I visited a brand that sells pool equipment online. It wants a cordless robotic cleaner for the flat floors of small family pools, 50,000 a year. Buyers have no dealer to help them, and a cleaner that leaks, arrives cracked or stays in one corner comes straight back.

**The pool.** Up to 50 m² and 1.5 m deep, with a liner floor whose folds stand up to 5 mm high. The water is chlorinated and the cleaner gets a lot of sun. It should cover the whole floor in one charge of 90 minutes and find its own way back from the walls.

**The dirt.** Leaves and sand. It must keep grains of 0.2 mm and larger, and hold 1.5 litres. The owner empties it without tools.

**Safety.** Electrics sealed to IP68. No more than 12 V anywhere, since people may be in the water. The small-child test finger, a 5.6 mm rod, must not reach moving blades. The cleaner stops by itself when it is out of the water.

**Getting it out.** Owners fish it up with a hook on a 30 mm pool pole. It comes up full of water, so the lifting point must take 75 N. The water should be gone within 30 seconds and the dirt should stay inside.

**Shipping.** It travels by courier in a carton measuring 400 × 400 × 300 mm inside, and must survive a 0.8 m drop in it. Dry mass at most 3.2 kg.

**The maker.** A plastics moulder. Its largest press takes pieces up to about 400 mm across. Assembly is by hand, with screwdrivers, small presses and a bench welder for plastics.

**Design reasoning**

**What the floor and the parcel ask for**

The cleaner must suck, move and turn back at walls for 90 minutes. The hardest cases are 15 kPa of water pressure at 1.5 m, the 75 N lift and the carton drop. The carton and the press both allow about 400 mm; I choose a round body of 350 mm, which cannot catch a corner on a wall.

**One pump, no driven wheel**

Driven wheels need a second drive and another shaft seal. They also need weight: with 4 N on the floor and friction of 0.4 they pull 1.6 N. The pump must run anyway, so its outlet can push. At an estimated 75 l/min through a duct of 37 × 23 mm, water leaves at 1.25 × 10⁻³ / 0.86 × 10⁻³ = 1.46 m/s, and thrust is 1.25 kg/s × 1.46 = 1.8 N. With a frontal area near 0.037 m² and a drag coefficient of 1, that gives about 0.3 m/s.

Two intakes, each 18 × 76 mm, stand one ahead and one behind, on opposite sides. Together they sweep 142 mm. In 90 minutes that is 0.3 × 5,400 × 0.142 = 230 m², over four times the largest floor.

**Turning round without a second motor**

A motor-turned nozzle needs an actuator and wall sensing. Instead the nozzle sits in a free turret, and pump swirl tries to turn it. A paddle on the turret is pressed back by travel, and its half-round finger then dips 3 mm below the top of a post on the dome, so the turret stands. At a wall the drag ends and a float lifts the paddle. Upright, the finger clears the post by 0.7 mm and the turret swings to the opposite post.

The float holds just under 10 cm³ of air, about 0.1 N. More would lift the paddle before the cleaner has gathered way.

Swirl is estimated at 0.06 N m and friction at 0.03 N m in a plain acetal bush of 35 mm radius. A bearing at the dome's 67 mm collar would raise friction to about 0.03 × 67/35 = 0.057 N m, leaving almost nothing to turn with.

**Covering new floor on each run**

Straight runs both ways would repeat one line. Four wheels stand on a 141 mm radius, and the bow and stern wheels are 0.6 mm higher than the side pair. The jet, 150 mm up, rocks the body on to the leading wheel, which alone steers. With the bow wheel set 3° askew, a run out is an arc of 141 / tan 3° = 2.7 m radius; the run back is straight. An O-ring on each fork stem holds the setting.

**Heavy enough to stay down**

The jet tips the body with 1.8 × 0.15 = 0.27 N m. An estimated 4 N of weight in water resists with 4 × 0.141 = 0.56 N m, and with 4 × 0.1 = 0.4 N m while the turning jet points between two wheels. Six steel plates of 94 g provide it; without their 5.5 N the cleaner floats. They lie in two welded cells in the tray, because zinc plating alone would not last in chlorinated water.

**Getting torque out of a dry pod**

A 540-size brushed motor gives 0.022 N m at 4,900 rpm. Direct drive at the same tip speed would need an impeller of only 6.5 mm radius, far too small for the flow. Steel and acetal gears of 18 and 72 teeth give 1,225 rpm and 0.088 N m before losses. The 52 mm impeller and the seals need an estimated 0.073 N m.

The shaft is 316 stainless, in two 686 bearings. It leaves through two 8 × 14 × 4 lip seals with grease between them, under a rubber slinger. Grit would wear plain 316 there, and a leak reaches the lithium cells. So the ground shaft is carburised at low temperature: its skin, a few hundredths of a millimetre deep, becomes hard and stays stainless. That makes the shaft dearer. The pod's lid has a 2.5 mm O-ring squeezed by 20%.

Six guard blades stand in the outlet duct, each 1.1 mm thick at its foot. Five would leave gaps of 5.4 mm, only 0.2 mm too narrow for the rod; six leave (6 × 5.4 − 1.1) / 7 = 4.5 mm, for slightly less flow. The screen bars the way from below. But tray and screen lift off without tools, and the top can still run if it is rinsed in the pool. So 40 fins stand on the pod's lid under the throat, in a ring of 37 mm inner radius. They are 1.5 mm thick at the top, which leaves 2π × 37 / 40 − 1.5 = 4.3 mm between them, and the slot above them is 3.5 mm high. Where a gap meets the slot, the thickest rod that passes is 3.5 + 2.15² / 3.5 = 4.8 mm. Water passes them at 1.25 × 10⁻³ / 2.9 × 10⁻³ = 0.43 m/s. Even if all that speed were lost, it would cost 93 Pa beside the jet's 1,070 Pa, or about 4% of the flow.

**Energy under 12 V**

Three lithium cells in series reach 12.6 V on charge, so I use two: 8.4 V at most. The motor takes 7.4 × 2.3 = 17 W. Two 2.6 Ah cells hold 19 Wh, or 68 minutes. Four hold 38.5 Wh, or 2.3 hours, which leaves room for ageing. A slow 3.5 A fuse blows on the 7.9 A stall current. Two water contacts under the pod let the controller stop the motor when dry.

All leads stay inside the pod and end in five different plugs. Only the motor's leads reach the lid, with a loop long enough to plug them in beside the open shell.

**Keeping dirt, losing water**

Water rises through the intakes at just under 0.5 m/s, drops its dirt in the tray and passes a screen of 180 micron polyester. Rubber flaps close the intakes when the pump stops. Two sieved drains in the floor have nearly 1,600 mm² of slots; suction holds their flaps shut in use, and the water's weight opens them in air.

**Lifting and opening**

The hook catches a ribbed lip on the turret, 54 mm off its axis. On a level first tug the near two snap arms of the turret base carry about 55 N each, some 12 MPa with bending in 16 × 2.2 mm of ASA.

Four latches hold the dome to the tray, each on a leaf spring moulded in the dome. In a lift the top's own 13 N bypasses them, leaving 62 / 4 = 16 N each, and up to 25 N on the nearer ones at that first tug. Bending at the leaf's root is then 25 × 13.9 / 8.7 = 40 MPa, against about 60 MPa yield for polycarbonate. The notch at the root adds to that. A shut latch also keeps 9 × 13.9 / 8.7 = 14 MPa on it for good; both, with creep and cracking in chlorinated water, must be worked out and tested before release; if they are too much, the root needs a larger radius and the latch less draw. Fingertips open the latches, and the tray's two skirts are grips for tipping it out.

**Materials and tools at 50,000 a year**

That volume pays for injection moulds for nearly every plastic piece, so walls are mostly 2 to 2.5 mm with draft, and the turret's snap barbs are formed through windows instead of by slides. Most white parts are ASA for sun; the dome is PC, because its leaves must flex; wheels and screen frames are PP; latches, forks and bush are acetal, which runs wet. The pod is PC-ABS. The pinion is sintered, the ballast stamped, the contacts headed and the shaft turned, ground and then carburised.

**Building and servicing it**

Shaft, bearings, seals, gears and motor go on to the pod's lid. Battery, board, switch and socket go into its shell. Six screws close the pod, which is then leak-tested and hung in the dome by four screws. Turret and bush snap in. The tray gets its ballast, flaps and wheels, then the screen, and the top latches on. Two ribs let the dome on only with its jet along the wheels.

**Check against the brief**

- 50 m² in one charge: to be tested; speed and pattern are estimates.
- 90 minutes: met, 2.3 hours by calculation with a new pack.
- Return from walls: to be tested.
- 5 mm folds: apart from wheels and soft bristles, the lowest point is the charging cap, 8.2 mm up; climbing to be tested.
- 0.2 mm grains: the cloth's 0.18 mm openings hold them; the screen's clamped edge is to be tested.
- 1.5 litres: met, about 1.9.
- Emptying without tools: met.
- IP68 at 1.5 m: to be tested, new and after running in gritty water.
- 12 V: met, 8.4 V.
- Test finger: with the cleaner closed, the 4.5 mm gaps are 1.1 mm too narrow for it; with the tray off, the widest opening at the fins, 4.8 mm, is 0.8 mm too narrow. Whether blades or fins bend under its push is to be tested.
- Stop when dry: to be tested.
- 75 N on the pole hook: calculated stresses, notches left out, stay below yield; to be tested.
- Drained in 30 s, dirt kept inside: about 15 s estimated, but from the off-centre lip it hangs tilted, with water below the drains. How much stays must be calculated, and drains added at bow and stern if it is too much; both needs are to be tested.
- Sun and chlorine: to be tested; chlorine attacks acetal, so all acetal pieces outside the pod, such as latches, forks, wheel pins, posts and bush, may need another plastic.
- Carton: met, 350 mm across and 270 mm high with the paddle upright.
- 0.8 m drop: to be tested.
- 3.2 kg: met, 2.8 kg by estimate.

Some weak spots stay open. The 0.7 mm over the post depends on several mouldings; their tolerances must be summed, and the post shortened if they can use it up. The impeller sits 30 mm above bearings only 10 mm apart; the shaft's wobble must be calculated, and the bearings moved apart if it is too much for the seals. A dome put on a quarter turn off stands 5 mm high and won't latch, which some owners will report as a fault; it needs arrows on dome and tray, which aren't in the model yet.

design.py (build123d, millimetres) builds the pieces and their assembly, and ends with product, the parts list, where each made piece names the folder of its shop programs. Its other words: bodies: what moves as one, the first standing still; joins: how the copies of a body hold; joints: a tree, each at 0 in the pose drawn; after: joints that move first; holds_by: the pair that keeps a setting, or hand, or load; stops: copies that meet at the end of a range; couples: gears, screws, belts and cables; rolls: how it runs on the floor; cables: drawn only; order: each copy with the way it comes from, and how far; show: about six seconds of the product at work; comes_out: pulls right out; along: threaded on before the wire is fixed; in_place: wound, tied or threaded where it sits; limbs: a latch, tab or flap that bends as part of its piece; yearly: how many are made in a year; spec: the ratings, loads, sizes and flows of such a product; turn: leaves its place by turning; drives: what moves each axis. Part 1 of 3:

FILE: design.py
"""Cordless, jet-driven pool floor cleaner.

One pump cleans and propels. Water rises through two intakes and a screen into the turret and leaves by its nozzle.
Travel presses the paddle back, so that its finger meets a post and holds the turret. At a wall the float raises
the paddle, the finger clears the post, and the swirl turns the turret anticlockwise to the other post.
The jet rocks the cleaner about its two side wheels on to the leading wheel, which alone steers. The bow wheel is set
askew and the stern wheel straight, so each run out is an arc and each run back a line that crosses new floor.

Tray, screen, turret and wheels are drawn with +x the way of travel. Shells keep their height above the floor.
"""
import math
from collections import namedtuple
from functools import cache

from build123d import *


# ---- General
HEADING = 45  # way of travel; the latches lie between the wheels
WALL, THIN_WALL = 2.5, 2
ROOT, THIN_ROOT, RIB_ROOT = WALL / 2, THIN_WALL / 2, 0.6  # radii of the inside corners of walls, thin walls and ribs
DRAFT, RIB_DRAFT, SHUT_DRAFT = 1, 0.6, 3.5  # the last where a mould's halves shut on each other
SCREW_D, SCREW_HOLE, PILOT, BOSS_D = 2.9, 3.2, 2.3, 6.4  # thread-forming screws ST2.9
DIRECTOR_W, DIRECTOR_H = 0.8, 0.4  # the ridge that melts in an ultrasonic weld
QUARTERS = (0, 90, 180, 270)
DIAGONALS = (45, 135, 225, 315)
HALVES = (0, 180)

# ---- Lobed outline that dome wall, screen and basin share
LOBED_R, LOBE_R, LOBE_BLEND = 163, 32.5, 20
BAY_R, BAY_HALF = 150, 23.5  # the wall steps in round each latch pocket
TRACK_R = 141  # circle of the four wheel stems

# ---- Tray
RIM_R, RIM_LOW, RIM_TOP = 175, 57, 66
BAND_TOP = RIM_TOP - 0.3  # the dome seats on the screen, not on the band
DECK_TOP, DECK_T = 63, 3.2
DECK_LOW = DECK_TOP - DECK_T
BASIN_OUT, BASIN_DRAFT = -1.5, 1.5  # outer face, from the lobed outline
BASIN_ROOT = 1.5  # radius between its wall and its floor
FLOOR_LOW, FLOOR_R = 17.5, 122
FLOOR_TOP = FLOOR_LOW + WALL
BOWL_SLOPE = 23.5
RAMP_X, RAMP_Z, RAMP_SLOPE = 132, 33, 23  # bow and stern rise to ride over folds in the liner
TUBE_R = 58.3  # the pod passes through it
TOWER_R, TOWER_BORE, TOWER_TOP, TOWER_FOOT_R = 9.7, 14.5, 81.6, 11.5
TAB_R, TAB_HALF, TAB_TOP = 6.6, 20, 92  # steering stop
VENT_R, VENT_W, VENT_ARC = 18, 2.6, 28
WELL_R, WELL_RISE = 27.5, 1.2  # the round, raised roof of each wheel well
KEY_R, KEY_T, KEY_TOP, KEY_ANGLE, KEY_ARC = 167, 2, 71, 12, 5  # ribs that let the dome on only with its jet along the wheels
INTAKE_X, INTAKE_Y, INTAKE_W, INTAKE_L, INTAKE_TOP = -81, -33, 18, 76, 34
FLAP_BOSS_X, FLAP_BOSS_PITCH = -97, 56
BRUSH_W, BRUSH_L, BRUSH_T, BRUSH_PITCH, BRUSH_HOLES = 7, 88, 2.5, 27, (-40, 40)
BALLAST_R, BALLAST_ANGLE, BALLAST_STACK = 84.5, 132, 3
BALLAST_W, BALLAST_L, BALLAST_T, BALLAST_CORNER = 36, 56, 6, 5
CELL_PLAY, CELL_TONGUE = 0.3, 1.5  # the closed cell that keeps the ballast dry
CELL_RIB_W, CELL_RIB_H, CELL_RIB_PITCH = 1.5, 1, 22  # two ribs hold the plates clear of the cell's round corners
BALLAST_ROOM = 1  # under the lid's tongue, so that the weld closes over plates that are rolled thick
PIP_D, PIP_TAPER, PIP_PITCH = 2, 17, 40  # four cones on the lid reach across that room
BALLAST_LOW = FLOOR_TOP + CELL_RIB_H
CELL_TOP = BALLAST_LOW + BALLAST_STACK * BALLAST_T + BALLAST_ROOM + CELL_TONGUE
FLAP_W, FLAP_L, FLAP_T, FLAP_EDGE, FLAP_HOLE = 33.5, 84, 1, 5, 5
SPIGOT_H = 0.85 * FLAP_T  # a bar seats on two spigots and squeezes its flap
BAR_LOW = INTAKE_TOP + SPIGOT_H
BAR_W, BAR_L, BAR_T = 8, 80, 2.2
DRAIN_X, DRAIN_Y = -19, -96  # between the screws of a drain's flap
DRAIN_FROM, DRAIN_TO, DRAIN_HALF, DRAIN_SLOTS, DRAIN_WEB = 8, 24, 28, 4, 2
SIEVE_RIM, SIEVE_T, SIEVE_BOSS = 4.5, 2.5, 6.5
SKIRT_FROM, SKIRT_TO, SKIRT_SCREWS = 217, 252, (224, 244)
SKIRT_R, SKIRT_LOW, SKIRT_TOP, SKIRT_SEAT, SKIRT_SCREW_R = 161.4, 28, 52, 30, 155.5

# ---- Latches
LATCH_W, LATCH_GAP = 28, 28.6
PIVOT_R, PIVOT_Z, LATCH_PIN, LATCH_PIN_L, LUG_HOLE, KNUCKLE_R = 170.5, 49.5, 3, 40, 3.2, 3
LUG_T, LUG_LOW, LUG_IN, LUG_OUT = 3.2, 45.6, 165, 174
LIP_R, LIP_TOP, NOSE_R, POCKET_R = 168.7, 72.5, 169.4, 165.7
SILL_R, SILL_T, SILL_TOP = 154, 1.5, 71.5  # the rib across a pocket, from which its floor springs
LEAF_T, LEAF_END, LEAF_ROOT_HALF, LEAF_HALF = 1.7, 172.1, 9, 12
LEAF_ROOT, LEAF_TOP = SILL_R + SILL_T, RIM_TOP + LEAF_T
BEAD_R, BEAD_H, LATCH_DRAW = 170.6, 0.5, 0.5
LATCH_OPEN, LEAF_BEND = 90, 4
LATCH_SWINGS = (186, 198, 186, 198)  # an open latch hangs down; it ends at a skirt or at the tray

# ---- Wheels
WHEEL_R, DRUM_R, WHEEL_HALF, TYRE_W, SPOKES = 24.5, 19.5, 10.7, 8, 6
AXLE_D, AXLE_TIP, AXLE_HEAD = 7, 6, 12
AXLE_BARB = 0.45
FORK_IN, FORK_OUT, FORK_R, CROWN_LOW = 12.1, 15.5, 12.5, 56
CROWN_HIGH = DECK_LOW - 0.5
STEM_D, NECK_D, SQUARE = 14.1, 9, 6.4
CAP_D, CAP_LOW, CAP_TOP, STEER = 12.4, TOWER_TOP, 85.5, 15
ROCK, BOW_SKEW = 0.6, 3  # bow and stern wheel stand this much higher; the bow wheel as it is set, for an arc of 2.7 m radius
FORK_CORD = 2  # O-ring whose friction keeps the steering as it is set by hand
STEM_TOP = TOWER_TOP - WALL - 0.8 * FORK_CORD
TUFTS, TUFT_D, TUFT_PITCH = 6, 2.4, 12
TUFT_LOW = ROCK * (BRUSH_PITCH / 2 - INTAKE_X) / TRACK_R  # the leading brush meets the floor together with the leading wheel

# ---- Screen
FRAME_TOP, FRAME_OUT, WINDOW_IN = DECK_TOP + WALL, 2, -11.5
RING_IN, RING_OUT, SPOKE_W = 58.5, 70, 8
MESH_T, MESH_OUT, MESH_IN = 0.5, -6.3, 63
V_RING_R, V_RING_H, V_RING_GRIP, V_RING_PRESS = 57.6, 8, 1.2, 0.3  # V-ring VL 120

# ---- Dome: a sphere, with four raised petals between grooves
DOME_R, DOME_CENTRE, GROOVE_DEPTH = 254, -113, 3.5
GROOVE_HALF, GROOVE_END, PETAL_IN, PETAL_BLEND, PETAL_BASE = 3.9, 170, 81, 37, 60
NECK_Z, COLLAR_R, COLLAR_LOW = 124.5, 67, 113.5
AIR_HOLE, AIR_HOLES = 2.5, (75.5, 112.5)  # in the neck and over each wheel well, so that the cleaner sinks
HANGER_R, HANGER_D, HANGER_PILOT = 86, 8, 3
POST_X, POST_Y, POST_SEAT, POST_STEP, POST_TOP, POST_FOOT, POST_W = 5.3, -93.7, 117, 123.3, 140.2, 7.6, 6.2

# ---- Turret
BUSH_TOP, SLEEVE_LOW = NECK_Z + 1.2, 106
BUSH_R, BUSH_LOW, BUSH_RIBS, BUSH_KEY = 35.2, 112.5, 8, 4
BASE_LOW = BUSH_TOP + 0.8
BASE_TOP, BASE_R, THROAT_R = BASE_LOW + WALL, 73.2, 27
SNAP_W, SNAP_T, SNAP_BARB, SNAP_PLAY = 16, 2.2, 0.8, 0.3
BUSH_BARB, BASE_BARB = COLLAR_LOW - 0.25, BUSH_LOW - 0.35  # heights of the barbs
FLANGE_R, FLANGE_LOW, FLANGE_TOP = 76.5, 127, 131.5
WAIST_R, SHOULDER_Z, CROWN_TOP, CROWN_R = 58.3, 158.5, 170, 170
TURRET_SCREWS, TURRET_SPLIT = ((22, 45), (-26, 43), (-22, -46.5), (22, -45)), 148
JET_SKEW = -6  # the nozzle is turned off the wheels' line
MOUTH_TOP, MOUTH_LIP, CHIN_X = (-61.7, 163.3), (-75.5, 136), -70.8  # along the jet, height
NOSE_RIGHT, NOSE_LEFT, MOUTH_RIGHT, NOSE_ROUND = -29.7, 25.8, -22, 5
SWELL_CORNER, SWELL_BLEND = (-63.5, -30.6), 2
DUCT_RIGHT, DUCT_LEFT, DUCT_LOW, CELL_RIGHT, CELL_LEFT = -20.1, 17.1, 138.3, 19, 23.5
THROAT_X, THROAT_ROUND = -55, 1.5
GUARD_FROM, GUARD_TO, GUARD_BLADES, GUARD_PITCH = -42, -32, 6, 5.6  # gaps of 4.5 keep a child's finger from the impeller
HOOD_X, HOOD_R, HOOD_ROUND, HOOD_APEX, HOOD_CROWN_R = 10, 55.5, 7, (46, 166.5), 140
HOOD_LIP, HOOD_RIB_PITCH, HOOK_SLOT_X, HOOK_SLOT_HALF = 52, 18.5, 39, 39
HUB_X, HUB_Z, HUB_D, JOURNAL_D, JOURNAL_PLAY = -1, 143.5, 12.6, 10, 0.22
SEAT_D, SEAT_IN, SEAT_OUT = 15.4, -55.8, -73

# ---- Paddle and float
LEAN, SWING = 39, 100  # forward lean on its stop; swing back from there
HUB_END, FINGER_END, FINGER_FLAT, FINGER_TILT = -89, -100, 0.5, 10
KEY_W, KEY_L = 7, 4  # stop key
BLADE_ROOT, BLADE_HEADING = -80, 13
BLADE_ARCS = ((72, 70), (37, -93), (34, -98), (77, -41), (116, -32))  # radius, turn
BLADE_HALF, WEB_TOP = 3, -1
EYE = (94, -22.4)
FLOAT_D, FLOAT_TOP, FLOAT_WALL = 51.6, 7, 2
FLOAT_LID_D, FLOAT_BORE, FLOAT_LOW = 49, 45.8, -2.6  # 10 cm3 of air; more would raise the paddle before the cleaner has gathered way
CLIP_ANGLE, CLIP_W, LUG_R, TWIST = 162, 9, 28.6, 24
LUG_PLAY, LUG_LEAD, LUG_SLOPE = 0.15, 0.6, 20  # a lug's play under its clip, and its lead-in
DETENT, DETENT_CREST, DETENT_SLOPE, DETENT_PLAY = 0.5, 0.8, 30, 0.15  # the ridges that click into the float's rim

POD_LOW, POD_TOP, POD_STEP = 15, 94, 90.7
POD_FLOOR, COVER_TOP = POD_LOW + WALL, POD_TOP + WALL
POD_R, POD_MOUTH_R, SPIGOT_R, SPIGOT_LOW = 56.9, 59.8, 55.25, 88.2
POD_BOSS_R, POD_BOSS_D, POD_BOSS_LOW, POD_SCREWS = 63.5, 7.6, FRAME_TOP + V_RING_H, range(30, 360, 60)
ORING_BORE, ORING_CORD = 110, 2.5
SWITCH_AT, SOCKET_AT, CONTACTS = (17.5, -33.5), (17.5, 33.5), ((-3, 8), (-3, -8))
SWITCH_D, SWITCH_HEAD, SOCKET_D, SOCKET_HEAD = 19, 25, 12, 18
PANEL_CORD, GLAND_W, GLAND_H = 1.5, 2, 1.15  # the O-ring under each head, and its groove
POTTING_W, POTTING_L, POTTING_H = 12, 28, 6
PORT_R, PORT_LOW = 9.5, 9.7
CONTACT_D, CONTACT_HEAD, CONTACT_HEAD_H, CONTACT_L = 3, 6, 1.5, 14
CONTACT_GROOVE, GROOVE_FROM, GROOVE_TO = 2.5, 2, 3.2  # anchors it in the shell
PACK_X, PACK_T, PACK_W, PACK_H, PACK_LOW = -33.5, 19, 74.5, 68, 19.6  # four 18650 cells, 2S2P
PAD_T, PAD_SQUEEZE = 3, 0.9

# ---- Drive
MODULE, PINION_TEETH, WHEEL_TEETH, BACKLASH = 0.6, 18, 72, 0.2
MOTOR_X, MOTOR_Z = MODULE * (PINION_TEETH + WHEEL_TEETH) / 2, 79.5
MOTOR_D, MOTOR_L, MOTOR_BOSS, MOTOR_SHAFT, MOTOR_PITCH = 35.8, 50, 13, 3.175, 25  # can size 540
PLATE_T, PLATE_SCREWS = 3, ((11, 26), (11, -26), (42, 19), (42, -19))
PLATE_HOLE = 3.6  # ISO 273 coarse
LOCATOR_D, LOCATOR_H, LOCATOR_WALL, LOCATOR_SLOT = BOSS_D - 0.1, 2, 1.7, 1  # the sockets that set the plate on two bosses of the cover
PINION_Z, PINION_H, PINION_BORE, GEAR_Z, GEAR_H = 85.3, 7.2, 3.15, 86, 6
BEARING_BORE, BEARING_D, BEARING_W = 6, 13, 5  # 686
BEARING_SEAT = BEARING_D - 0.06
LOW_BEARING, TOP_BEARING = 94.5, 104.5
SEAL_D, SEAL_W, SEAL_Z, SEALS = 14, 4, 110.5, 2
SEAL_TOP = SEAL_Z + SEALS * SEAL_W + 0.8
SLINGER_D, SLINGER_T, SLINGER_Z = 18, 1.5, SEAL_TOP + 1
COVER_RIBS, COVER_RIB_TOP = 8, 106
GRILLE_FINS, GRILLE_IN, GRILLE_OUT, GRILLE_TOP = 40, 37, 47, BUSH_LOW - 3.5  # they keep a child's finger out when the tray is off, and clear the turret's snap arms
END_PLAY, CLIP_GROOVE, CLIP_SLOT, CLIP_T = 0.25, 4, 0.75, 0.7  # E-clip DIN 6799 under the gear wheel
SHAFT_LOW, SHAFT_TOP, SHAFT_BODY, GEAR_FLAT, IMPELLER_FLAT, TAP_DEPTH = 83.5, 146, 8, 2.3, 2.5, 7
TRACK_LOW, TRACK_TOP, LEAD_IN = TOP_BEARING + BEARING_W, 125, 4  # the seals' track, and the cone that opens their lips
IMPELLER_R, IMPELLER_EYE, IMPELLER_HUB, VANES, VANE_T = 26, 20, 136, 6, 1.8
FLAT_ENDS = (GEAR_Z + GEAR_H + 0.3, IMPELLER_HUB - 0.5)  # clear of the hubs, which seat on clip and end
IMPELLER_TOP, VANE_LOW = SHAFT_TOP + WALL, BASE_LOW + THIN_WALL
BOARD_X, BOARD_Z, BOARD_W, BOARD_L, BOARD_T = -7, 36, 29, 92, 1.6
BOARD_HOLES = ((0, 41), (0, -41), (9.5, 0))
Plug = namedtuple("Plug", "name series poles pitch wide high x y")
PLUGS = {  # no two are alike
    "J1": Plug("Pack plug", "VH", 3, 3.96, 8.5, 15, 7, 10),
    "J2": Plug("Switch plug", "VH", 4, 3.96, 8.5, 15, -4.5, 29),
    "J3": Plug("Motor plug", "VH", 2, 3.96, 8.5, 15, -8.5, 10),
    "J4": Plug("Charger plug", "XH", 2, 2.5, 5.8, 9.8, -9, -38),
    "J5": Plug("Contact plug", "PH", 2, 2, 4.5, 8, 9, -31),
}

UP = (Align.CENTER, Align.CENTER, Align.MIN)
DOWN = (Align.CENTER, Align.CENTER, Align.MAX)
CUT, KEEP = Mode.SUBTRACT, Mode.INTERSECT
Via = namedtuple("Via", "x y")  # the middle of an arc in an outline
Round = namedtuple("Round", "x y radius")  # a rounded corner of an outline


def tan(angle):
    return math.tan(math.radians(angle))


def polar(radius, angle):
    return radius * math.cos(math.radians(angle)), radius * math.sin(math.radians(angle))


def about_z(angles):
    return [Rot(0, 0, angle) for angle in angles]


def outline(*points, plane=Plane.XY):
    """A closed sketch of lines and arcs."""
    edges, start, middle = [], points[0][:2], None
    for point in (*points[1:], points[0]):
        if isinstance(point, Via):
            middle = tuple(point)
            continue
        edges.append(Edge.make_three_point_arc(start, middle, point[:2]) if middle else Edge.make_line(start, point[:2]))
        start, middle = point[:2], None
    with BuildSketch(plane) as sketch:
        add(Face(Wire(edges)))
        for corner in points:
            if isinstance(corner, Round):
                fillet(sketch.vertices().sort_by_distance(corner[:2])[0], corner.radius)
    return sketch.sketch


def section(*points):
    """An outline in radius and height."""
    return outline(*points, plane=Plane.XZ)


def oblong(x0, x1, y0, y1, corner=0):
    with BuildSketch() as sketch:
        with Locations(((x0 + x1) / 2, (y0 + y1) / 2)):
            RectangleRounded(x1 - x0, y1 - y0, corner) if corner else Rectangle(x1 - x0, y1 - y0)
    return sketch.sketch


def sector(r0, r1, a0, a1):
    middle = (a0 + a1) / 2
    return outline(polar(r0, a0), polar(r1, a0), Via(*polar(r1, middle)), polar(r1, a1), polar(r0, a1), Via(*polar(r0, middle)))


def tapered(sketch, z0, z1, draft=DRAFT):
    """The sketch at height z0, drawn to z1 and narrowing by the draft."""
    solid = Solid.extrude(sketch.face().moved(Pos(0, 0, z0)), (0, 0, z1 - z0))
    sides = [face for face in solid.faces() if abs(face.normal_at().Z) < 0.5]
    return solid.draft(sides, Plane((0, 0, z0), z_dir=(0, 0, z1 - z0)), draft) if draft else solid


def peg(d, z0, z1, draft=RIB_DRAFT):
    """A round boss or hole, d across at z0 and narrowing toward z1."""
    plane = Plane((0, 0, z0), x_dir=(1, 0, 0), z_dir=(0, 0, z1 - z0))
    height = abs(z1 - z0)
    return Solid.make_cone(d / 2, d / 2 - height * tan(draft), height, plane) if draft else Solid.make_cylinder(d / 2, height, plane)


def hole(d, z0, z1):
    return peg(d, z0, z1, 0)


def level(edges, z):
    """Those of the edges that lie at the height z."""
    return [edge for edge in edges if all(abs((edge @ t).Z - z) < 0.01 for t in (0, 0.5, 1))]


def within(skin, features):
    """The features, trimmed to the skin from which they hang."""
    with BuildPart() as trimmed:
        add(features)
        add(skin, mode=KEEP)
    return trimmed.part


def pilot(mouth, end, d=PILOT):
    """The cored hole for a thread-forming screw, d across at half its depth."""
    return peg(d + abs(end - mouth) * tan(RIB_DRAFT), mouth, end)


def director(plan, z):
    """The ridge for an ultrasonic weld, standing on the height z along the outline plan(0)."""
    ridge = []
    for side in (1, -1):
        with BuildPart() as flank:
            loft([Pos(0, 0, z) * plan(side * DIRECTOR_W / 2), Pos(0, 0, z + DIRECTOR_H) * plan(side * 0.05)])
        ridge.append(flank.part)
    return ridge[0] - ridge[1]


@cache
def lobed(out, bays=False):
    """The lobed outline, moved outward by out."""
    with BuildSketch() as sketch:
        Circle(LOBED_R + out)
        with PolarLocations(TRACK_R, 4):
            Circle(LOBE_R - out, mode=CUT)
        corners = [v for v in sketch.vertices() if abs(math.hypot(v.X, v.Y) - LOBED_R - out) < 0.01]
        fillet(corners, LOBE_BLEND + out)
        if bays:
            with PolarLocations(BAY_R + out + 25, 4, DIAGONALS[0]):
                RectangleRounded(50, 2 * (BAY_HALF - out), 2.5 - out / 2, mode=CUT)
    return sketch.sketch


# ---------------------------------------------------------------- Tray and what it carries
@cache
def basin(inset):
    """The debris basin as a solid, inset from its outer face."""
    top = DECK_TOP + (1 if inset else -1)
    floor, knee = FLOOR_LOW + inset, FLOOR_R - inset * tan(BOWL_SLOPE / 2)
    ramp = RAMP_Z + inset / math.cos(math.radians(RAMP_SLOPE))
    with BuildPart() as solid:
        add(tapered(lobed(BASIN_OUT - inset), top, FLOOR_LOW - 1, BASIN_DRAFT))
        revolve(section((0, floor), (knee, floor), (knee + 50, floor + 50 * tan(BOWL_SLOPE)), (knee + 50, 70), (0, 70)), Axis.Z, mode=KEEP)
        low, high = (RAMP_X - 50, ramp - 50 * tan(RAMP_SLOPE)), (RAMP_X + 50, ramp + 50 * tan(RAMP_SLOPE))
        extrude(section(low, high, (high[0], 70), (-high[0], 70), (-high[0], high[1]), (-low[0], low[1])), 180, both=True, mode=KEEP)
        if inset == WALL:
            walls = [face for face in solid.faces() if abs(face.normal_at().Z) < 0.1]
            fillet([edge for wall in walls for edge in wall.edges() if edge.bounding_box().max.Z < DECK_LOW], BASIN_ROOT)
    return solid.part


def intake(out):
    return oblong(INTAKE_X - INTAKE_W / 2 - out, INTAKE_X + INTAKE_W / 2 + out, INTAKE_Y - INTAKE_L / 2 - out, INTAKE_Y + INTAKE_L / 2 + out, 2 + out)


FLAP_BOSSES = [turn * Pos(FLAP_BOSS_X, INTAKE_Y + y) for turn in about_z(HALVES) for y in (-FLAP_BOSS_PITCH / 2, FLAP_BOSS_PITCH / 2)]
BRUSHES = [turn * Pos(INTAKE_X, INTAKE_Y) * side * Pos(-BRUSH_PITCH / 2, 0) for turn in about_z(HALVES) for side in about_z(HALVES)]
BRUSH_BOSSES = [place * Pos(0, y) for place in BRUSHES for y in BRUSH_HOLES]
BALLASTS = [turn * Rot(0, 0, BALLAST_ANGLE) * Pos(BALLAST_R, 0) for turn in about_z(HALVES)]
DRAINS = [turn * Pos(DRAIN_X, DRAIN_Y) * Rot(0, 0, 90) for turn in about_z(HALVES)]  # x toward the middle
DRAIN_BOSSES = [place * Pos(0, y) for place in DRAINS for y in (-FLAP_BOSS_PITCH / 2, FLAP_BOSS_PITCH / 2)]
SKIRT_BOSSES = [turn * Pos(*polar(SKIRT_SCREW_R, angle)) for turn in about_z(HALVES) for angle in SKIRT_SCREWS]
STEMS = [(*polar(TRACK_R, angle), ROCK if angle in HALVES else 0) for angle in QUARTERS]
TOWERS = [Pos(*stem) * turn for stem, turn in zip(STEMS, about_z(QUARTERS))]
PIVOTS = [turn * Pos(PIVOT_R, 0, PIVOT_Z) * Rot(90, 0, 0) for turn in about_z(DIAGONALS)]  # z along a latch's pin


def latch_lugs():
    return [tapered(oblong(LUG_IN, LUG_OUT, y, y + LUG_T), DECK_LOW + 1, LUG_LOW, RIB_DRAFT) for y in (LATCH_GAP / 2 + 0.2, -LATCH_GAP / 2 - 0.2 - LUG_T)]


def latch_notch():
    return tapered(oblong(RIM_R - 3.2, RIM_R + 5, -LATCH_GAP / 2 - 0.15, LATCH_GAP / 2 + 0.15), RIM_LOW - 0.5, RIM_TOP)


def stem_tower():
    """Bearing of a fork's stem, with the steering stop toward -x."""
    with BuildPart() as tower:
        revolve(section((0, DECK_TOP - 1), (TOWER_FOOT_R, DECK_TOP - 1), (TOWER_FOOT_R, DECK_TOP + 1), (TOWER_R, RIM_TOP), (TOWER_R - 0.3, TOWER_TOP), (0, TOWER_TOP)), Axis.Z)
        add(tapered(sector(TAB_R, TOWER_R - 0.4, 180 - TAB_HALF, 180 + TAB_HALF), TOWER_TOP, TAB_TOP, RIB_DRAFT))
    return tower.part


def cell_plan(out):
    """The outline of a ballast plate, moved outward by out."""
    return oblong(-BALLAST_W / 2 - out, BALLAST_W / 2 + out, -BALLAST_L / 2 - out, BALLAST_L / 2 + out, BALLAST_CORNER + out)


def cell_room():
    with BuildPart() as room:
        add(tapered(cell_plan(CELL_PLAY + 0.2), CELL_TOP, FLOOR_TOP, RIB_DRAFT))
        fillet(level(room.edges(), FLOOR_TOP), ROOT)
        with GridLocations(CELL_RIB_PITCH, 0, 2, 1):
            add(tapered(oblong(-CELL_RIB_W / 2, CELL_RIB_W / 2, BALLAST_CORNER - BALLAST_L / 2, BALLAST_L / 2 - BALLAST_CORNER), FLOOR_TOP, BALLAST_LOW), mode=CUT)
    return room.part


def drain_slots():
    pitch = (2 * DRAIN_HALF + DRAIN_WEB) / DRAIN_SLOTS
    starts = [k * pitch - DRAIN_HALF for k in range(DRAIN_SLOTS)]
    return [oblong(DRAIN_FROM, DRAIN_TO, y, y + pitch - DRAIN_WEB, 1.5) for y in starts]


@cache
def tray_moulding():
    with BuildPart() as tray:
        # deck and rim band
        revolve(section((0, DECK_LOW), (RIM_R - WALL - 0.1, DECK_LOW), (RIM_R - WALL + 0.1, RIM_LOW), (RIM_R - 0.2, RIM_LOW), (RIM_R, BAND_TOP),
                        (RIM_R - WALL + 0.1, BAND_TOP), (RIM_R - WALL, DECK_TOP), (0, DECK_TOP)), Axis.Z)
        add(basin(0))
        fillet(tray.edges(Select.NEW), ROOT)
        add(basin(WALL), mode=CUT)
        # tube round the pod; it carries the screen's ring
        add(peg(2 * TUBE_R + 5.6, FLOOR_LOW + 1, DECK_TOP))
        fillet(tray.edges(Select.NEW), ROOT)
        add(peg(2 * TUBE_R + 1, FLOOR_LOW - 1, DECK_TOP + 1), mode=CUT)
        # raised intakes
        with Locations(about_z(HALVES)):
            add(tapered(intake(WALL), FLOOR_LOW + 1, INTAKE_TOP, RIB_DRAFT))
            fillet(tray.edges(Select.NEW), ROOT)
            add(tapered(intake(0), FLOOR_LOW - 1, INTAKE_TOP + 1, RIB_DRAFT), mode=CUT)
        # drains, and the ballast's cells
        with Locations(DRAINS):
            add([tapered(slot, FLOOR_TOP, FLOOR_LOW) for slot in drain_slots()], mode=CUT)
        with Locations(DRAIN_BOSSES):
            add(peg(FLAP_HOLE - 0.2, FLOOR_LOW, FLOOR_LOW - SPIGOT_H))
            add(hole(SCREW_HOLE, FLOOR_LOW - SPIGOT_H, FLOOR_TOP), mode=CUT)
        with Locations(BALLASTS):
            add(tapered(cell_plan(CELL_PLAY + WALL), FLOOR_LOW + 1, CELL_TOP, RIB_DRAFT))
            fillet(tray.edges(Select.NEW), ROOT)
            add(cell_room(), mode=CUT)
        # screw bosses for brushes, flaps and skirts
        with Locations(BRUSH_BOSSES):
            add(peg(BOSS_D, FLOOR_LOW, FLOOR_LOW + 10))
            add(pilot(FLOOR_LOW, FLOOR_LOW + 8), mode=CUT)
        with Locations(FLAP_BOSSES):
            add(peg(BOSS_D + 0.6, FLOOR_TOP - 0.2, INTAKE_TOP))
            add(peg(FLAP_HOLE - 0.2, INTAKE_TOP, BAR_LOW))
            add(pilot(BAR_LOW, FLOOR_TOP + 2), mode=CUT)
        with Locations(SKIRT_BOSSES):
            add(peg(BOSS_D, SKIRT_SEAT + 3.5, SKIRT_SEAT))
            add(peg(BOSS_D, SKIRT_SEAT + 3.5, SKIRT_SEAT + 10.5))
            add(pilot(SKIRT_SEAT, SKIRT_SEAT + 8.5), mode=CUT)
        # wheel wells: stem towers, and slots that let trapped air out
        with PolarLocations(TRACK_R, 4):
            add(peg(2 * WELL_R + 1, DECK_TOP, DECK_TOP + WELL_RISE, 20))
            add(peg(2 * (WELL_R - WALL), DECK_LOW, DECK_LOW + WELL_RISE, 20), mode=CUT)
        with Locations(TOWERS):
            add(stem_tower())
            add(peg(2 * TOWER_R + 1, DECK_LOW + WELL_RISE, DECK_LOW))
            add(peg(TOWER_BORE, DECK_LOW, TOWER_TOP - WALL), mode=CUT)
            add(hole(NECK_D + 0.5, DECK_TOP, TOWER_TOP), mode=CUT)
        with BuildSketch(Plane.XY.offset(DECK_LOW)):
            with PolarLocations(TRACK_R, 4, rotate=False), Locations(about_z(HALVES)):
                SlotArc(Edge.make_circle(VENT_R, start_angle=-VENT_ARC / 2, end_angle=VENT_ARC / 2), VENT_W)
        extrude(amount=DECK_T + WELL_RISE, mode=CUT)
        # latch notches, lugs, and ribs that centre the dome
        with Locations(about_z(DIAGONALS)):
            add(latch_lugs())
            add(latch_notch(), mode=CUT)
            for y in (-21, 19.5):
                add(tapered(oblong(167, 170.9, y, y + 1.5), DECK_TOP - 1, RIM_TOP + 2))
        with Locations(about_z(DIAGONALS[1::2])):
            add(tapered(sector(KEY_R, KEY_R + KEY_T, KEY_ANGLE - KEY_ARC / 2, KEY_ANGLE + KEY_ARC / 2), DECK_TOP - 1, KEY_TOP))
    return tray.part


@cache
def make_tray():
    with BuildPart() as tray:
        add(tray_moulding())
        with Locations(PIVOTS):
            add(hole(LUG_HOLE, -LATCH_PIN_L / 2, LATCH_PIN_L / 2), mode=CUT)
    return tray.part


def make_skirt():
    """Side fender, and the grip by which the tray is held to tip it out."""
    outer, flange = SKIRT_R + THIN_WALL, SKIRT_SCREW_R - 4
    with BuildSketch() as plan:
        add(sector(flange - 5, outer + 1.7, SKIRT_FROM, SKIRT_TO))
        fillet(plan.vertices(), 4)
    with BuildPart() as skirt:
        revolve(section((flange, SKIRT_LOW), (outer + 1.2, SKIRT_LOW), (outer + 1.1, SKIRT_LOW + 1), Via(outer + 0.4, SKIRT_LOW + 2.2), (outer + 0.1, SKIRT_LOW + 5),
                        (outer - 0.15, SKIRT_TOP), (SKIRT_R + 0.1, SKIRT_TOP), Round(SKIRT_R - 0.2, SKIRT_SEAT, THIN_ROOT), (flange, SKIRT_SEAT)), Axis.Z)
        add(tapered(plan.sketch, SKIRT_LOW, SKIRT_TOP + 1), mode=KEEP)
        with Locations([polar(SKIRT_SCREW_R, angle) for angle in SKIRT_SCREWS]):
            add(hole(SCREW_HOLE, SKIRT_LOW, SKIRT_SEAT), mode=CUT)
    return skirt.part


def make_flap():
    """Non-return flap, on an intake or under a drain, where suction holds it shut; the origin lies between its two screws."""
    with BuildPart() as flap:
        extrude(oblong(-FLAP_EDGE, FLAP_W - FLAP_EDGE, -FLAP_L / 2, FLAP_L / 2, 3), FLAP_T)
        with GridLocations(0, FLAP_BOSS_PITCH, 1, 2):
            Cylinder(FLAP_HOLE / 2, FLAP_T, align=UP, mode=CUT)
    return flap.part


def make_flap_bar():
    with BuildPart() as bar:
        add(tapered(oblong(-BAR_W / 2, BAR_W / 2, -BAR_L / 2, BAR_L / 2, 2), 0, BAR_T, 3))
        with GridLocations(0, FLAP_BOSS_PITCH, 1, 2):
            Cylinder(SCREW_HOLE / 2, BAR_T, align=UP, mode=CUT)
    return bar.part


def make_drain_mesh():
    with BuildPart() as mesh:
        extrude(oblong(DRAIN_FROM - 3, DRAIN_TO + 3, -DRAIN_HALF - 3, DRAIN_HALF + 3, 2), MESH_T)
    return mesh.part


def drain_sieve_moulding():
    """Keeps the dirt in while the water runs out; the flap's two screws draw it on to the floor."""
    with BuildPart() as sieve:
        add(tapered(oblong(-SIEVE_RIM, DRAIN_TO + SIEVE_RIM, -DRAIN_HALF - SIEVE_RIM, DRAIN_HALF + SIEVE_RIM, 4), 0, SIEVE_T))
        add([tapered(slot, SIEVE_T, 0, 0) for slot in drain_slots()], mode=CUT)
        with GridLocations(0, FLAP_BOSS_PITCH, 1, 2):
            add(peg(BOSS_D, SIEVE_T, SIEVE_T + SIEVE_BOSS))
            add(pilot(0, SIEVE_T + SIEVE_BOSS - 1), mode=CUT)
    return sieve.part


def make_drain_sieve():
    with BuildPart() as sieve:
        add(drain_sieve_moulding())
        add(make_drain_mesh(), mode=CUT)  # moulded on to the mesh
    return sieve.part


def make_ballast():
    """Without its six plates the cleaner floats; with them it weighs 4 N in water, enough to keep the jet from tipping it."""
    with BuildPart() as plate:
        extrude(cell_plan(0), BALLAST_T)
    return plate.part


def make_ballast_lid():
    """Drawn upside down, with its welding face on z = 0. Its tongue centres it in the cell.
    Four pips keep the plates down; on a thick stack their points melt away in the weld."""
    with BuildPart() as lid:
        add(tapered(cell_plan(CELL_PLAY + WALL - 0.2), 0, -THIN_WALL))
        add(tapered(cell_plan(CELL_PLAY + 0.1), 0, CELL_TONGUE))
        add(tapered(cell_plan(CELL_PLAY - 1.3), CELL_TONGUE, 0), mode=CUT)
        add(director(lambda out: cell_plan(CELL_PLAY + WALL / 2 + out), 0))
        with GridLocations(CELL_RIB_PITCH, PIP_PITCH, 2, 2):
            add(peg(PIP_D, 0, CELL_TONGUE + BALLAST_ROOM, PIP_TAPER))
    return lid.part


def make_latch():
    """About its pin, which lies along z; x points outward and y up. Its nose draws the dome down by the pocket's springy floor.
    A fingertip in the pocket pulls the lip outward, over the bead, with 9 N; a thumb shuts it with 14 N."""
    face, back, grip = RIM_R - 0.2 - PIVOT_R, 2.1, LATCH_PIN_L / 6
    lip, nose, top, low = LIP_R - PIVOT_R, NOSE_R - PIVOT_R, LIP_TOP - PIVOT_Z, LEAF_TOP - LATCH_DRAW - PIVOT_Z
    body = outline((face, top - 2.6), (1, top), (lip + 0.4, top), (lip, top - 0.4), (lip, low + 0.6), Via(lip + 0.2, low + 0.2), (nose, low), (nose + 0.8, low + 0.4), (0.4, low + 1.5),
                   (back - 0.5, low + 1.5), (back, low + 1), (back, 4), polar(KNUCKLE_R, 75), Via(-KNUCKLE_R, 0), (0, -KNUCKLE_R), Via(3.1, -1.6), (face, 2))
    with BuildPart() as latch:
        add(tapered(body, 0, LATCH_W / 2, RIB_DRAFT))
        add(hole(LATCH_PIN - 0.05, 0, grip), mode=CUT)  # the pin's grooved middle third bites here
        add(peg(LATCH_PIN + 0.3, LATCH_W / 2, grip), mode=CUT)
        mirror(about=Plane.XY)
    return latch.part


# ---------------------------------------------------------------- Wheels
def make_wheel():
    """Axis along z. The tyre stands at one side of the drum."""
    near, far, ridge = WHEEL_HALF, WHEEL_HALF - TYRE_W, WHEEL_HALF - TYRE_W / 2
    bore = DRUM_R - 2.2
    with BuildPart() as wheel:
        revolve(section((bore, ridge), (bore + 0.3, near), (WHEEL_R - 1.6, near), Via(WHEEL_R - 0.5, near - 1.6), (WHEEL_R, ridge), Via(WHEEL_R - 0.3, far + 1.8), (WHEEL_R - 1.1, far),
                        (WHEEL_R - 2.7, far), (WHEEL_R - 3, near - 2.2), (DRUM_R + 0.2, near - 2.2), (DRUM_R - 0.1, 1 - near), (DRUM_R - 0.8, -near), (bore + 0.25, -near)), Axis.Z)
        add(peg(AXLE_D + 4.6, ridge, FORK_IN - 0.25))
        add(peg(AXLE_D + 4.6, ridge, 0.25 - FORK_IN))
        with Locations(about_z(range(0, 360, 360 // SPOKES))):
            add(tapered(oblong(4, bore + 1, -1, 1), ridge, 4 - near, RIB_DRAFT))
        add([peg(AXLE_D + 0.5, end, 0) for end in (-FORK_IN, FORK_IN)], mode=CUT)
    return wheel.part


def wheel_pin_bore():
    return peg(3.6, -FORK_OUT - 4, FORK_OUT - 0.5)


def make_wheel_pin():
    """Hollow pin with a broad head and a split, barbed tip; axis along z. The barbs run out toward the slot, so that the closed tip passes its hole."""
    seat, r, tip = FORK_OUT - 0.3, AXLE_D / 2 - 0.05, AXLE_TIP / 2 - 0.05
    with BuildPart() as pin:
        revolve(section((0, seat + 2.4), Via(3, seat + 2.3), (AXLE_HEAD / 2 - 0.4, seat + 2), (AXLE_HEAD / 2, seat + 1.5), (AXLE_HEAD / 2, seat + 0.15), (r, seat), (r, 0.4 - FORK_IN),
                        (tip, 0.1 - FORK_IN), (tip, -seat - 0.1), (tip + AXLE_BARB, -seat - 0.2), (tip - 0.4, -seat - 3), (0, -seat - 3.2)), Axis.Z)
        add(wheel_pin_bore(), mode=CUT)
        extrude(section((-0.8, -seat - 4), (0.8, -seat - 4), (0.8, 7 - seat), Via(0, 7.8 - seat), (-0.8, 7 - seat)), AXLE_D, both=True, mode=CUT)
        with BuildSketch(Plane.XY.offset(-seat)):
            Circle(AXLE_D)
            SlotOverall(2 * (tip + AXLE_BARB), 2 * tip, mode=CUT)
        extrude(amount=-4, mode=CUT)
    return pin.part


AT_AXLE = Pos(0, 0, WHEEL_R) * Rot(90, 0, 0)  # z toward the pin's head


def fork_gap():
    return tapered(oblong(-20, 20, -FORK_IN - 0.2, FORK_IN + 0.2), 10, CROWN_LOW, RIB_DRAFT)


def make_fork():
    leg = section((-FORK_R - 0.6, CROWN_HIGH), (-FORK_R, WHEEL_R), Via(0, WHEEL_R - FORK_R), (FORK_R, WHEEL_R), (FORK_R + 0.6, CROWN_HIGH))
    with BuildPart() as fork:
        add(tapered(oblong(-20, 20, -FORK_OUT - 0.1, FORK_OUT + 0.1), CROWN_HIGH, 10, RIB_DRAFT))
        add(fork_gap(), mode=CUT)
        extrude(leg, 20, both=True, mode=KEEP)
        # stem: a shoulder that takes a knock, journal, neck for the ring, and the square for the cap
        add(hole(2 * TOWER_R, CROWN_HIGH, DECK_LOW - 0.2))
        add(peg(STEM_D, CROWN_HIGH, STEM_TOP))
        add(hole(NECK_D, STEM_TOP, CAP_LOW))
        add(tapered(oblong(-SQUARE / 2, SQUARE / 2, -SQUARE / 2, SQUARE / 2, 1), CAP_LOW, CAP_LOW + 1.8))
        add(peg(STEM_D - 4, CROWN_LOW, STEM_TOP - 2.2), mode=CUT)
        add(peg(5.8, STEM_TOP - 2.2, STEM_TOP - 4))
        add(hole(PILOT, STEM_TOP - 4, CAP_TOP), mode=CUT)
        with BuildSketch(Plane.XZ):
            with Locations((0, WHEEL_R)):
                Circle(AXLE_TIP / 2)
            with Locations((0, WHEEL_R + 10)):
                RectangleRounded(4, 3, 0.6)  # rinsing slot
        extrude(amount=20, both=True, mode=CUT)
        add(AT_AXLE * hole(AXLE_D, 0, 20), mode=CUT)
    return fork.part


def make_fork_cap():
    """Holds the stem in and its ring squeezed; its two lugs meet the tower's stop, which lies toward -x."""
    height, first = CAP_TOP - CAP_LOW, 180 + TAB_HALF + STEER
    with BuildPart() as cap:
        add(peg(CAP_D, 0, height, DRAFT))
        for start in (first, 360 - first - 22):
            add(tapered(sector(5, TOWER_R - 0.8, start, start + 22), 0, 2.8, 0))
        add(tapered(oblong(-SQUARE / 2 - 0.05, SQUARE / 2 + 0.05, -SQUARE / 2 - 0.05, SQUARE / 2 + 0.05, 1), 0, 1.8), mode=CUT)
        add(hole(SCREW_HOLE, 0, height), mode=CUT)
    return cap.part


# ---------------------------------------------------------------- Screen
def make_screen_mesh():
    with BuildPart() as mesh:
        with BuildSketch():
            add(lobed(MESH_OUT))
            Circle(MESH_IN, mode=CUT)
        extrude(amount=MESH_T)
    return mesh.part


def screen_windows():
    with BuildSketch() as windows:
        add(lobed(WINDOW_IN, bays=True))
        Circle(RING_OUT, mode=CUT)
        with Locations(about_z(DIAGONALS[:2])):
            Rectangle(2 * RIM_R, SPOKE_W, mode=CUT)
        fillet([v for v in windows.vertices() if abs(abs(v.X) - abs(v.Y)) < SPOKE_W], 4)
    return windows.sketch


def screen_moulding():
    """The face that lies on the tray's deck is z = 0."""
    with BuildPart() as frame:
        add(tapered(lobed(FRAME_OUT), 0, WALL, 0))
        extrude(screen_windows(), WALL, dir=(0, 0, 1), mode=CUT)
        add(hole(2 * RING_IN, 0, WALL), mode=CUT)
        # a bead inside the dome's wall, and a lip that drops into the basin
        for base, rise, out, bays in ((WALL, 2.8, -1.4, True), (0, -2.8, BASIN_OUT - WALL - 0.4, False)):
            with BuildSketch(Plane.XY.offset(base)):
                add(lobed(out, bays))
                add(lobed(out - 1.6, bays), mode=CUT)
            extrude(amount=rise)
        with Locations(about_z(DIAGONALS)):
            add(tapered(oblong(RING_OUT - 1, BAY_R - 2, -0.8, 0.8), WALL, WALL + 2.6))
            add(tapered(oblong(LOBED_R - 1, RIM_R, -LATCH_GAP / 2, LATCH_GAP / 2), 0, WALL, 0), mode=CUT)  # this edge ends the travel of the pocket's floor
    return frame.part


def make_screen_frame():
    with BuildPart() as frame:
        add(screen_moulding())
        add(make_screen_mesh(), mode=CUT)  # moulded on to the mesh
    return frame.part


# ---------------------------------------------------------------- Dome
def on_sphere(radius, r):
    return r, DOME_CENTRE + math.sqrt(radius**2 - r**2)


def petal(inset):
    edge = GROOVE_HALF + inset
    with BuildSketch() as sketch:
        add(oblong(edge, 190, edge, 190))
        Circle(PETAL_IN + inset, mode=CUT)
        fillet([v for v in sketch.vertices() if max(v.X, v.Y) < 100], PETAL_BLEND - inset)
    return sketch.sketch


@cache
def dome_skin(inset):
    """The dome as a solid, inset from its outer face."""
    high, low, rim = DOME_R - inset, DOME_R - GROOVE_DEPTH - inset, RIM_R - inset
    base = RIM_TOP - (2 if inset else 0)
    neck = math.sqrt(low**2 - (NECK_Z - inset - DOME_CENTRE) ** 2)
    end = GROOVE_END + (1.5 if inset == WALL else 0)
    with BuildPart() as skin:
        knee = on_sphere(high, rim - 1.6)
        revolve(section((0, base), (rim, base), (rim - 0.15, knee[1] - 3.2), Via(rim - 0.55, knee[1] - 1.5), knee, Via(*on_sphere(high, 100)), on_sphere(high, 0)), Axis.Z)
        with Locations(about_z(QUARTERS)):
            add(tapered(petal(0.9 * inset), PETAL_BASE, 145), mode=KEEP)
        revolve(section((0, base), (end + 0.2, base), on_sphere(low, end), Via(*on_sphere(low, 120)), (neck, NECK_Z - inset), (0, NECK_Z - inset)), Axis.Z)
    return skin.part


def pocket(out):
    """Plan of the arched pocket round a latch."""
    half = LATCH_GAP / 2 + out
    return outline((190, -half), (190, half), (POCKET_R, half), Via(POCKET_R - half, 0), (POCKET_R, -half))


def latch_leaf():
    """A pocket's floor is a leaf spring, drawn relaxed, into the latch's nose. It presses there with 9 N, and with 14 N and 1% of strain as the bead passes."""
    flare, crest = LEAF_ROOT + 8.5, LEAF_TOP + BEAD_H
    plan = outline((SILL_R, -LEAF_ROOT_HALF), (LEAF_ROOT, -LEAF_ROOT_HALF), (flare, -LEAF_HALF), (LEAF_END, -LEAF_HALF),
                   (LEAF_END, LEAF_HALF), (flare, LEAF_HALF), (LEAF_ROOT, LEAF_ROOT_HALF), (SILL_R, LEAF_ROOT_HALF))
    side = section((SILL_R + 0.5, RIM_TOP), (LEAF_END + 0.5, RIM_TOP), (LEAF_END + 0.5, crest - 1.5), (BEAD_R, crest), (NOSE_R + 0.2, LEAF_TOP),
                   (LEAF_ROOT + 0.8, LEAF_TOP), Via(LEAF_ROOT + 0.2, LEAF_TOP + 0.25), (LEAF_ROOT - 0.1, LEAF_TOP + 0.9), (SILL_R + 0.5, LEAF_TOP + 0.9))
    with BuildPart() as leaf:
        add(tapered(plan, RIM_TOP, SILL_TOP))
        extrude(side, LATCH_GAP, both=True, mode=KEEP)
        add(tapered(oblong(SILL_R, LEAF_ROOT, -LEAF_HALF, LEAF_HALF), RIM_TOP, SILL_TOP))
        add(tapered(oblong(BAY_R, SILL_R + 0.5, -LEAF_HALF, LEAF_HALF), RIM_TOP, LEAF_TOP))  # a floor and a web behind the rib keep it from twisting
        add(tapered(oblong(BAY_R, SILL_R + 0.5, -SILL_T / 2, SILL_T / 2), RIM_TOP, SILL_TOP))
        add(tapered(pocket(WALL / 2), RIM_TOP, SILL_TOP, 0), mode=KEEP)
    return leaf.part


POSTS = [turn * Pos(POST_X, POST_Y) for turn in about_z(HALVES)]
HANGERS = [turn * Pos(HANGER_R, 0) for turn in about_z(DIAGONALS)]


def post_square(side, corner=1.2):
    return oblong(-side / 2, side / 2, -side / 2, side / 2, corner)


def bush_key(out):
    return tapered(oblong(COLLAR_R - 1, COLLAR_R + 0.9 + out, -BUSH_KEY / 2 - out, BUSH_KEY / 2 + out), NECK_Z, NECK_Z - 2.2 - out)


def dome_walls():
    """The dome's shell and the walls that hang from it."""
    skin, room = dome_skin(WALL / 2), tapered(lobed(-0.8, True), FRAME_TOP, NECK_Z, RIB_DRAFT)
    with BuildPart() as dome:
        add(dome_skin(0))
        add(dome_skin(WALL), mode=CUT)
        # the lobed wall presses the screen on to the tray
        add(within(skin, tapered(lobed(1.43, True), NECK_Z, FRAME_TOP, RIB_DRAFT) - room))
        roots = dome.edges(Select.NEW)
        inner = roots.filter_by(lambda edge: room.distance_to(edge @ 0.5) < 0.01)
        outer = roots.filter_by(lambda edge: math.hypot((edge @ 0.5).X, (edge @ 0.5).Y) > LOBED_R)
        fillet(inner + outer, ROOT)
        # latch pockets, the bosses that carry the pod, and the collar
        add(within(skin, [turn * tapered(pocket(WALL), 100, RIM_TOP) for turn in about_z(DIAGONALS)]))
        fillet(dome.edges(Select.NEW).filter_by_position(Axis.Z, RIM_TOP + 0.1, NECK_Z), ROOT)
        add(within(skin, [*[place * peg(HANGER_D + 0.6, 128, COVER_TOP) for place in HANGERS], peg(2 * COLLAR_R + 5, NECK_Z, COLLAR_LOW)]))
        fillet(dome.edges(Select.NEW), ROOT)
    return dome.part


def dome_ribs():
    """Gussets, webs and the posts' seats, before they are trimmed to the dome."""
    with BuildPart() as ribs:
        with Locations(HANGERS):
            add(hanger_gusset())
        with Locations(about_z(angle + KEY_ANGLE for angle in DIAGONALS[::2])):  # a quarter turn off, these webs stand on the tray's keys
            add(tapered(oblong(LOBED_R, RIM_R - 1.5, -0.9, 0.9), 82, RIM_TOP, RIB_DRAFT))
        with Locations(POSTS):
            add(tapered(post_square(POST_FOOT + 5, 3), NECK_Z, POST_SEAT - WALL))
    return ribs.part


def hanger_gusset():
    with BuildPart() as gusset:
        add(tapered(oblong(-0.9, 0.9, -16, 16), 128, 105, RIB_DRAFT))
        extrude(outline((-3, 106), (3, 106), (15, 126), (-15, 126), plane=Plane.YZ), 2, both=True, mode=KEEP)
    return gusset.part

@cache
def dome_moulding():
    with BuildPart() as dome:
        add(dome_walls())
        add(within(dome_skin(WALL / 2), dome_ribs()))
        with Locations(HANGERS):
            add(pilot(COVER_TOP, 122, HANGER_PILOT - 0.2), mode=CUT)
        add(peg(2 * COLLAR_R + 0.2, NECK_Z, COLLAR_LOW), mode=CUT)  # seat of the turret's bush
        add(bush_key(0.2), mode=CUT)
        for radius in AIR_HOLES:
            with PolarLocations(radius, 4):
                add(hole(AIR_HOLE, 100, NECK_Z), mode=CUT)
        with Locations(about_z(DIAGONALS)):
            add(tapered(pocket(0.45), 96, FRAME_TOP + 0.2), mode=CUT)
            add(latch_leaf())
        with Locations(POSTS):
            add(tapered(post_square(POST_FOOT + 0.4), 127, POST_SEAT), mode=CUT)
            add(hole(SCREW_HOLE, POST_SEAT - WALL, POST_SEAT), mode=CUT)
    return dome.part


def make_dome():
    """With its latch pockets on x and y."""
    with BuildPart() as dome:
        add(dome_moulding(), rotation=(0, 0, HEADING))
    return dome.part


def make_post():
    step, top = POST_STEP - POST_SEAT, POST_TOP - POST_SEAT
    with BuildPart() as post:
        add(tapered(post_square(POST_FOOT, 1.6), step, 0, RIB_DRAFT))
        add(tapered(post_square(POST_W + 0.2, 1.4), step, top, RIB_DRAFT))
        add(pilot(0, top - THIN_WALL), mode=CUT)
    return post.part


# ---------------------------------------------------------------- Turret
JET = Rot(0, 0, JET_SKEW)
GUARD = JET * Pos(0, (DUCT_RIGHT + DUCT_LEFT) / 2)


def arm_sector(bore, more, z0, z1, draft=DRAFT):
    """A snap arm's share of the circle, wider by more on each side."""
    half = math.degrees((SNAP_W / 2 + more) / bore)
    return tapered(sector(bore - 4.4, bore + 4, -half, half), z0, z1, draft)


def arm_back(bore, root, edge):
    """Radius and height of a snap arm's back at its root and at its barb; it leans as the steel that shuts beside it."""
    return (bore - SNAP_PLAY - (root - edge) * tan(SHUT_DRAFT), root), (bore - SNAP_PLAY, edge)


def snap_arm(bore, root, edge):
    """An arm that hangs in a bore from the height root; its barb passes under the bore's edge."""
    (heel, _), (out, _) = back = arm_back(bore, root, edge)
    barb, tip = bore + SNAP_BARB, edge - 4.5
    with BuildPart() as arm:
        revolve(section((heel - SNAP_T - 1, root + 0.5), (heel, root + 0.5), *back, (barb, edge), (barb - 0.05, edge - 1), (out - 0.6, tip), (out - SNAP_T + 0.1, tip),
                        Round(heel - SNAP_T, root, RIB_ROOT), (heel - SNAP_T - 1, root)), Axis.Z)
        add(arm_sector(bore, 0, root + 1, tip - 1), mode=KEEP)
    return arm.part


def barb_window(bore, top, root, edge):
    """The room above a barb, through which it is moulded."""
    back, out, lean = arm_back(bore, root, edge), bore + SNAP_BARB + 0.3, (top - edge) * tan(SHUT_DRAFT)
    with BuildPart() as window:
        revolve(section((back[0][0], top), *back, (out, edge), (out + lean, top)), Axis.Z)
        add(arm_sector(bore, lean, top, edge - 1, SHUT_DRAFT), mode=KEEP)
    return window.part


BUSH_UNDER = BUSH_TOP - THIN_WALL
BUSH_WINDOW, BASE_WINDOW = (COLLAR_R, BUSH_TOP, BUSH_UNDER, BUSH_BARB), (BUSH_R, BASE_TOP, BASE_LOW, BASE_BARB)


def make_turret_bush():
    """The turret's plain bearing, small enough that the swirl's 0.06 N m beats its friction of 0.03. Its ribs straighten the inflow."""
    out = COLLAR_R - 0.1
    with BuildPart() as bush:
        # thrust land, plate, the sleeve that sits in the dome's collar, and the bore
        revolve(section((BUSH_R + 0.1, BASE_LOW), (BUSH_R + 3.2, BASE_LOW), (BUSH_R + 3.8, BUSH_TOP), (BASE_R, BUSH_TOP), (BASE_R, NECK_Z), (out, NECK_Z), (out - 0.2, SLEEVE_LOW),
                        (out - 1.9, SLEEVE_LOW), Round(out - 2.1, BUSH_UNDER, THIN_ROOT), Round(BUSH_R + 2.3, BUSH_UNDER, THIN_ROOT), (BUSH_R + 2.1, BUSH_LOW), (BUSH_R - 0.05, BUSH_LOW)), Axis.Z)
        add(bush_key(0))
        with PolarLocations(0, BUSH_RIBS, 180 / BUSH_RIBS):
            add(tapered(oblong(BUSH_R + 1, out - 1, -0.7, 0.7), BUSH_UNDER, BUSH_LOW + 2, RIB_DRAFT))
        fillet([edge for edge in bush.edges(Select.NEW) if edge.center().Z > BUSH_LOW + 3], RIB_ROOT)
        with Locations(about_z(DIAGONALS)):
            add(arm_sector(COLLAR_R, 2, SLEEVE_LOW - 1, BUSH_UNDER), mode=CUT)
            add(snap_arm(COLLAR_R, BUSH_UNDER, BUSH_BARB))
            add(barb_window(*BUSH_WINDOW), mode=CUT)
        with PolarLocations((BUSH_R + COLLAR_R) / 2, 4):
            add(hole(AIR_HOLE, BUSH_UNDER, BUSH_TOP), mode=CUT)
    return bush.part


def make_turret_base():
    out, low = BUSH_R - 0.2, BUSH_LOW + 0.5
    with BuildPart() as base:
        # plate, with the sleeve that turns in the bush and the bell mouth under the impeller
        revolve(section((THROAT_R, BASE_TOP), (BASE_R, BASE_TOP), (BASE_R, BASE_LOW), (out, BASE_LOW), (out - 0.15, low), (out - 2, low), (out - 2.15, BASE_LOW),
                        (THROAT_R + 2.7, BASE_LOW), (THROAT_R + 2.55, 119), (THROAT_R + 1.5, 119), Via(THROAT_R + 0.5, 121.5), (THROAT_R + 0.1, 125)), Axis.Z)
        with Locations(about_z(DIAGONALS)):
            add(arm_sector(BUSH_R, 2, low - 1, BASE_LOW), mode=CUT)
            add(snap_arm(BUSH_R, BASE_LOW, BASE_BARB))
            add(barb_window(*BASE_WINDOW), mode=CUT)
        with Locations(TURRET_SCREWS):
            add(peg(10, BASE_LOW + 1, TURRET_SPLIT))
            add(peg(6.4, BASE_LOW, TURRET_SPLIT - THIN_WALL), mode=CUT)
            add(hole(SCREW_HOLE, BASE_LOW, TURRET_SPLIT), mode=CUT)
        # a comb holds the feet of the guard's blades
        middle, half = (GUARD_FROM + GUARD_TO) / 2, GUARD_PITCH / 2 - 0.8
        with Locations(GUARD), GridLocations(0, GUARD_PITCH, 1, GUARD_BLADES + 1):
            add(tapered(oblong(middle - 1, middle + 1, -half, half), BASE_TOP, BASE_TOP + 3, 5))
    return base.part


def on_crown(inset, r):
    return r, CROWN_TOP - CROWN_R + math.sqrt((CROWN_R - inset) ** 2 - r**2)


def under_crown(inset):
    return section((0, 120), (80, 120), on_crown(inset, 80), Via(*on_crown(inset, 40)), on_crown(inset, 0))


def mouth_plane(inset=0):
    """The slanted face of the nozzle, along the jet; its normal points outward."""
    (x0, z0), (x1, z1) = MOUTH_LIP, MOUTH_TOP
    return Plane((x0, 0, z0), x_dir=(0, 1, 0), z_dir=(z0 - z1, 0, x1 - x0)).offset(-inset)


@cache
def nose(inset):
    """Nozzle block and the swelling beside it, drawn along the jet."""
    low = FLANGE_TOP - 1.5 if not inset else FLANGE_LOW - 1
    lip_x, lip_z = MOUTH_LIP
    chin, front, side = CHIN_X + inset, SWELL_CORNER[0] + inset, SWELL_CORNER[1] + inset
    facet = Plane((lip_x, MOUTH_RIGHT, lip_z), z_dir=Vector(7, -6, -3).cross(Vector(MOUTH_TOP[0] - lip_x, 0, MOUTH_TOP[1] - lip_z)))
    with BuildPart() as swelling:
        add(tapered(outline((-15, -15), (-13, -55.5 + inset), Via(-45.3 + 0.5 * inset, -44.8 + 0.85 * inset), (front, side), (front, -15)), low, CROWN_TOP))
        revolve(under_crown(inset), Axis.Z, mode=KEEP)
        corner = swelling.vertices().sort_by_distance((*SWELL_CORNER, CROWN_TOP))[0]
        edges = swelling.edges().filter_by(lambda edge: edge.distance_to(corner) < 0.01)
        if inset:
            fillet(edges.sort_by(SortBy.LENGTH)[-1], THIN_ROOT)
        else:
            fillet(edges, SWELL_BLEND)
    with BuildPart() as solid:
        add(tapered(oblong(-80, -30, NOSE_RIGHT + inset, NOSE_LEFT - inset), low, MOUTH_TOP[1] - inset))
        fillet(solid.faces().sort_by(Axis.Z)[-1].edges().sort_by(Axis.Y)[0], NOSE_ROUND - inset)
        split(bisect_by=mouth_plane(inset), keep=Keep.BOTTOM)
        split(bisect_by=facet.offset(-inset), keep=Keep.BOTTOM)
        add(swelling.part)
        if inset:
            under = section((chin - 0.4, low), (chin, 150), (-90, 150), (-90, low))
        else:
            under = section((chin + 0.3, low), (chin, FLANGE_TOP + 0.6), (lip_x, lip_z), (-90, lip_z), (-90, low))
        extrude(under, 60, both=True, mode=CUT)
    return solid.part


@cache
def hood(inset):
    """The swelling at the front, whose lip takes the hook of a pool pole."""
    low = FLANGE_TOP - 0.5 if not inset else FLANGE_TOP - 3
    with BuildPart() as solid:
        with Locations((HOOD_X, 0)):
            add(Rot(0, 0, 180) * peg(2 * (HOOD_R - inset) + 2, 110, CROWN_TOP + 2, DRAFT))
        with Locations((HOOD_APEX[0], 0, HOOD_APEX[1] - HOOD_CROWN_R)):
            Sphere(HOOD_CROWN_R - inset, rotation=(90, 0, 0), mode=KEEP)
        fillet(solid.faces().filter_by(GeomType.SPHERE)[0].edges(), HOOD_ROUND - inset)
        split(bisect_by=Plane.XY.offset(low))
        split(bisect_by=Plane.YZ)
    return solid.part
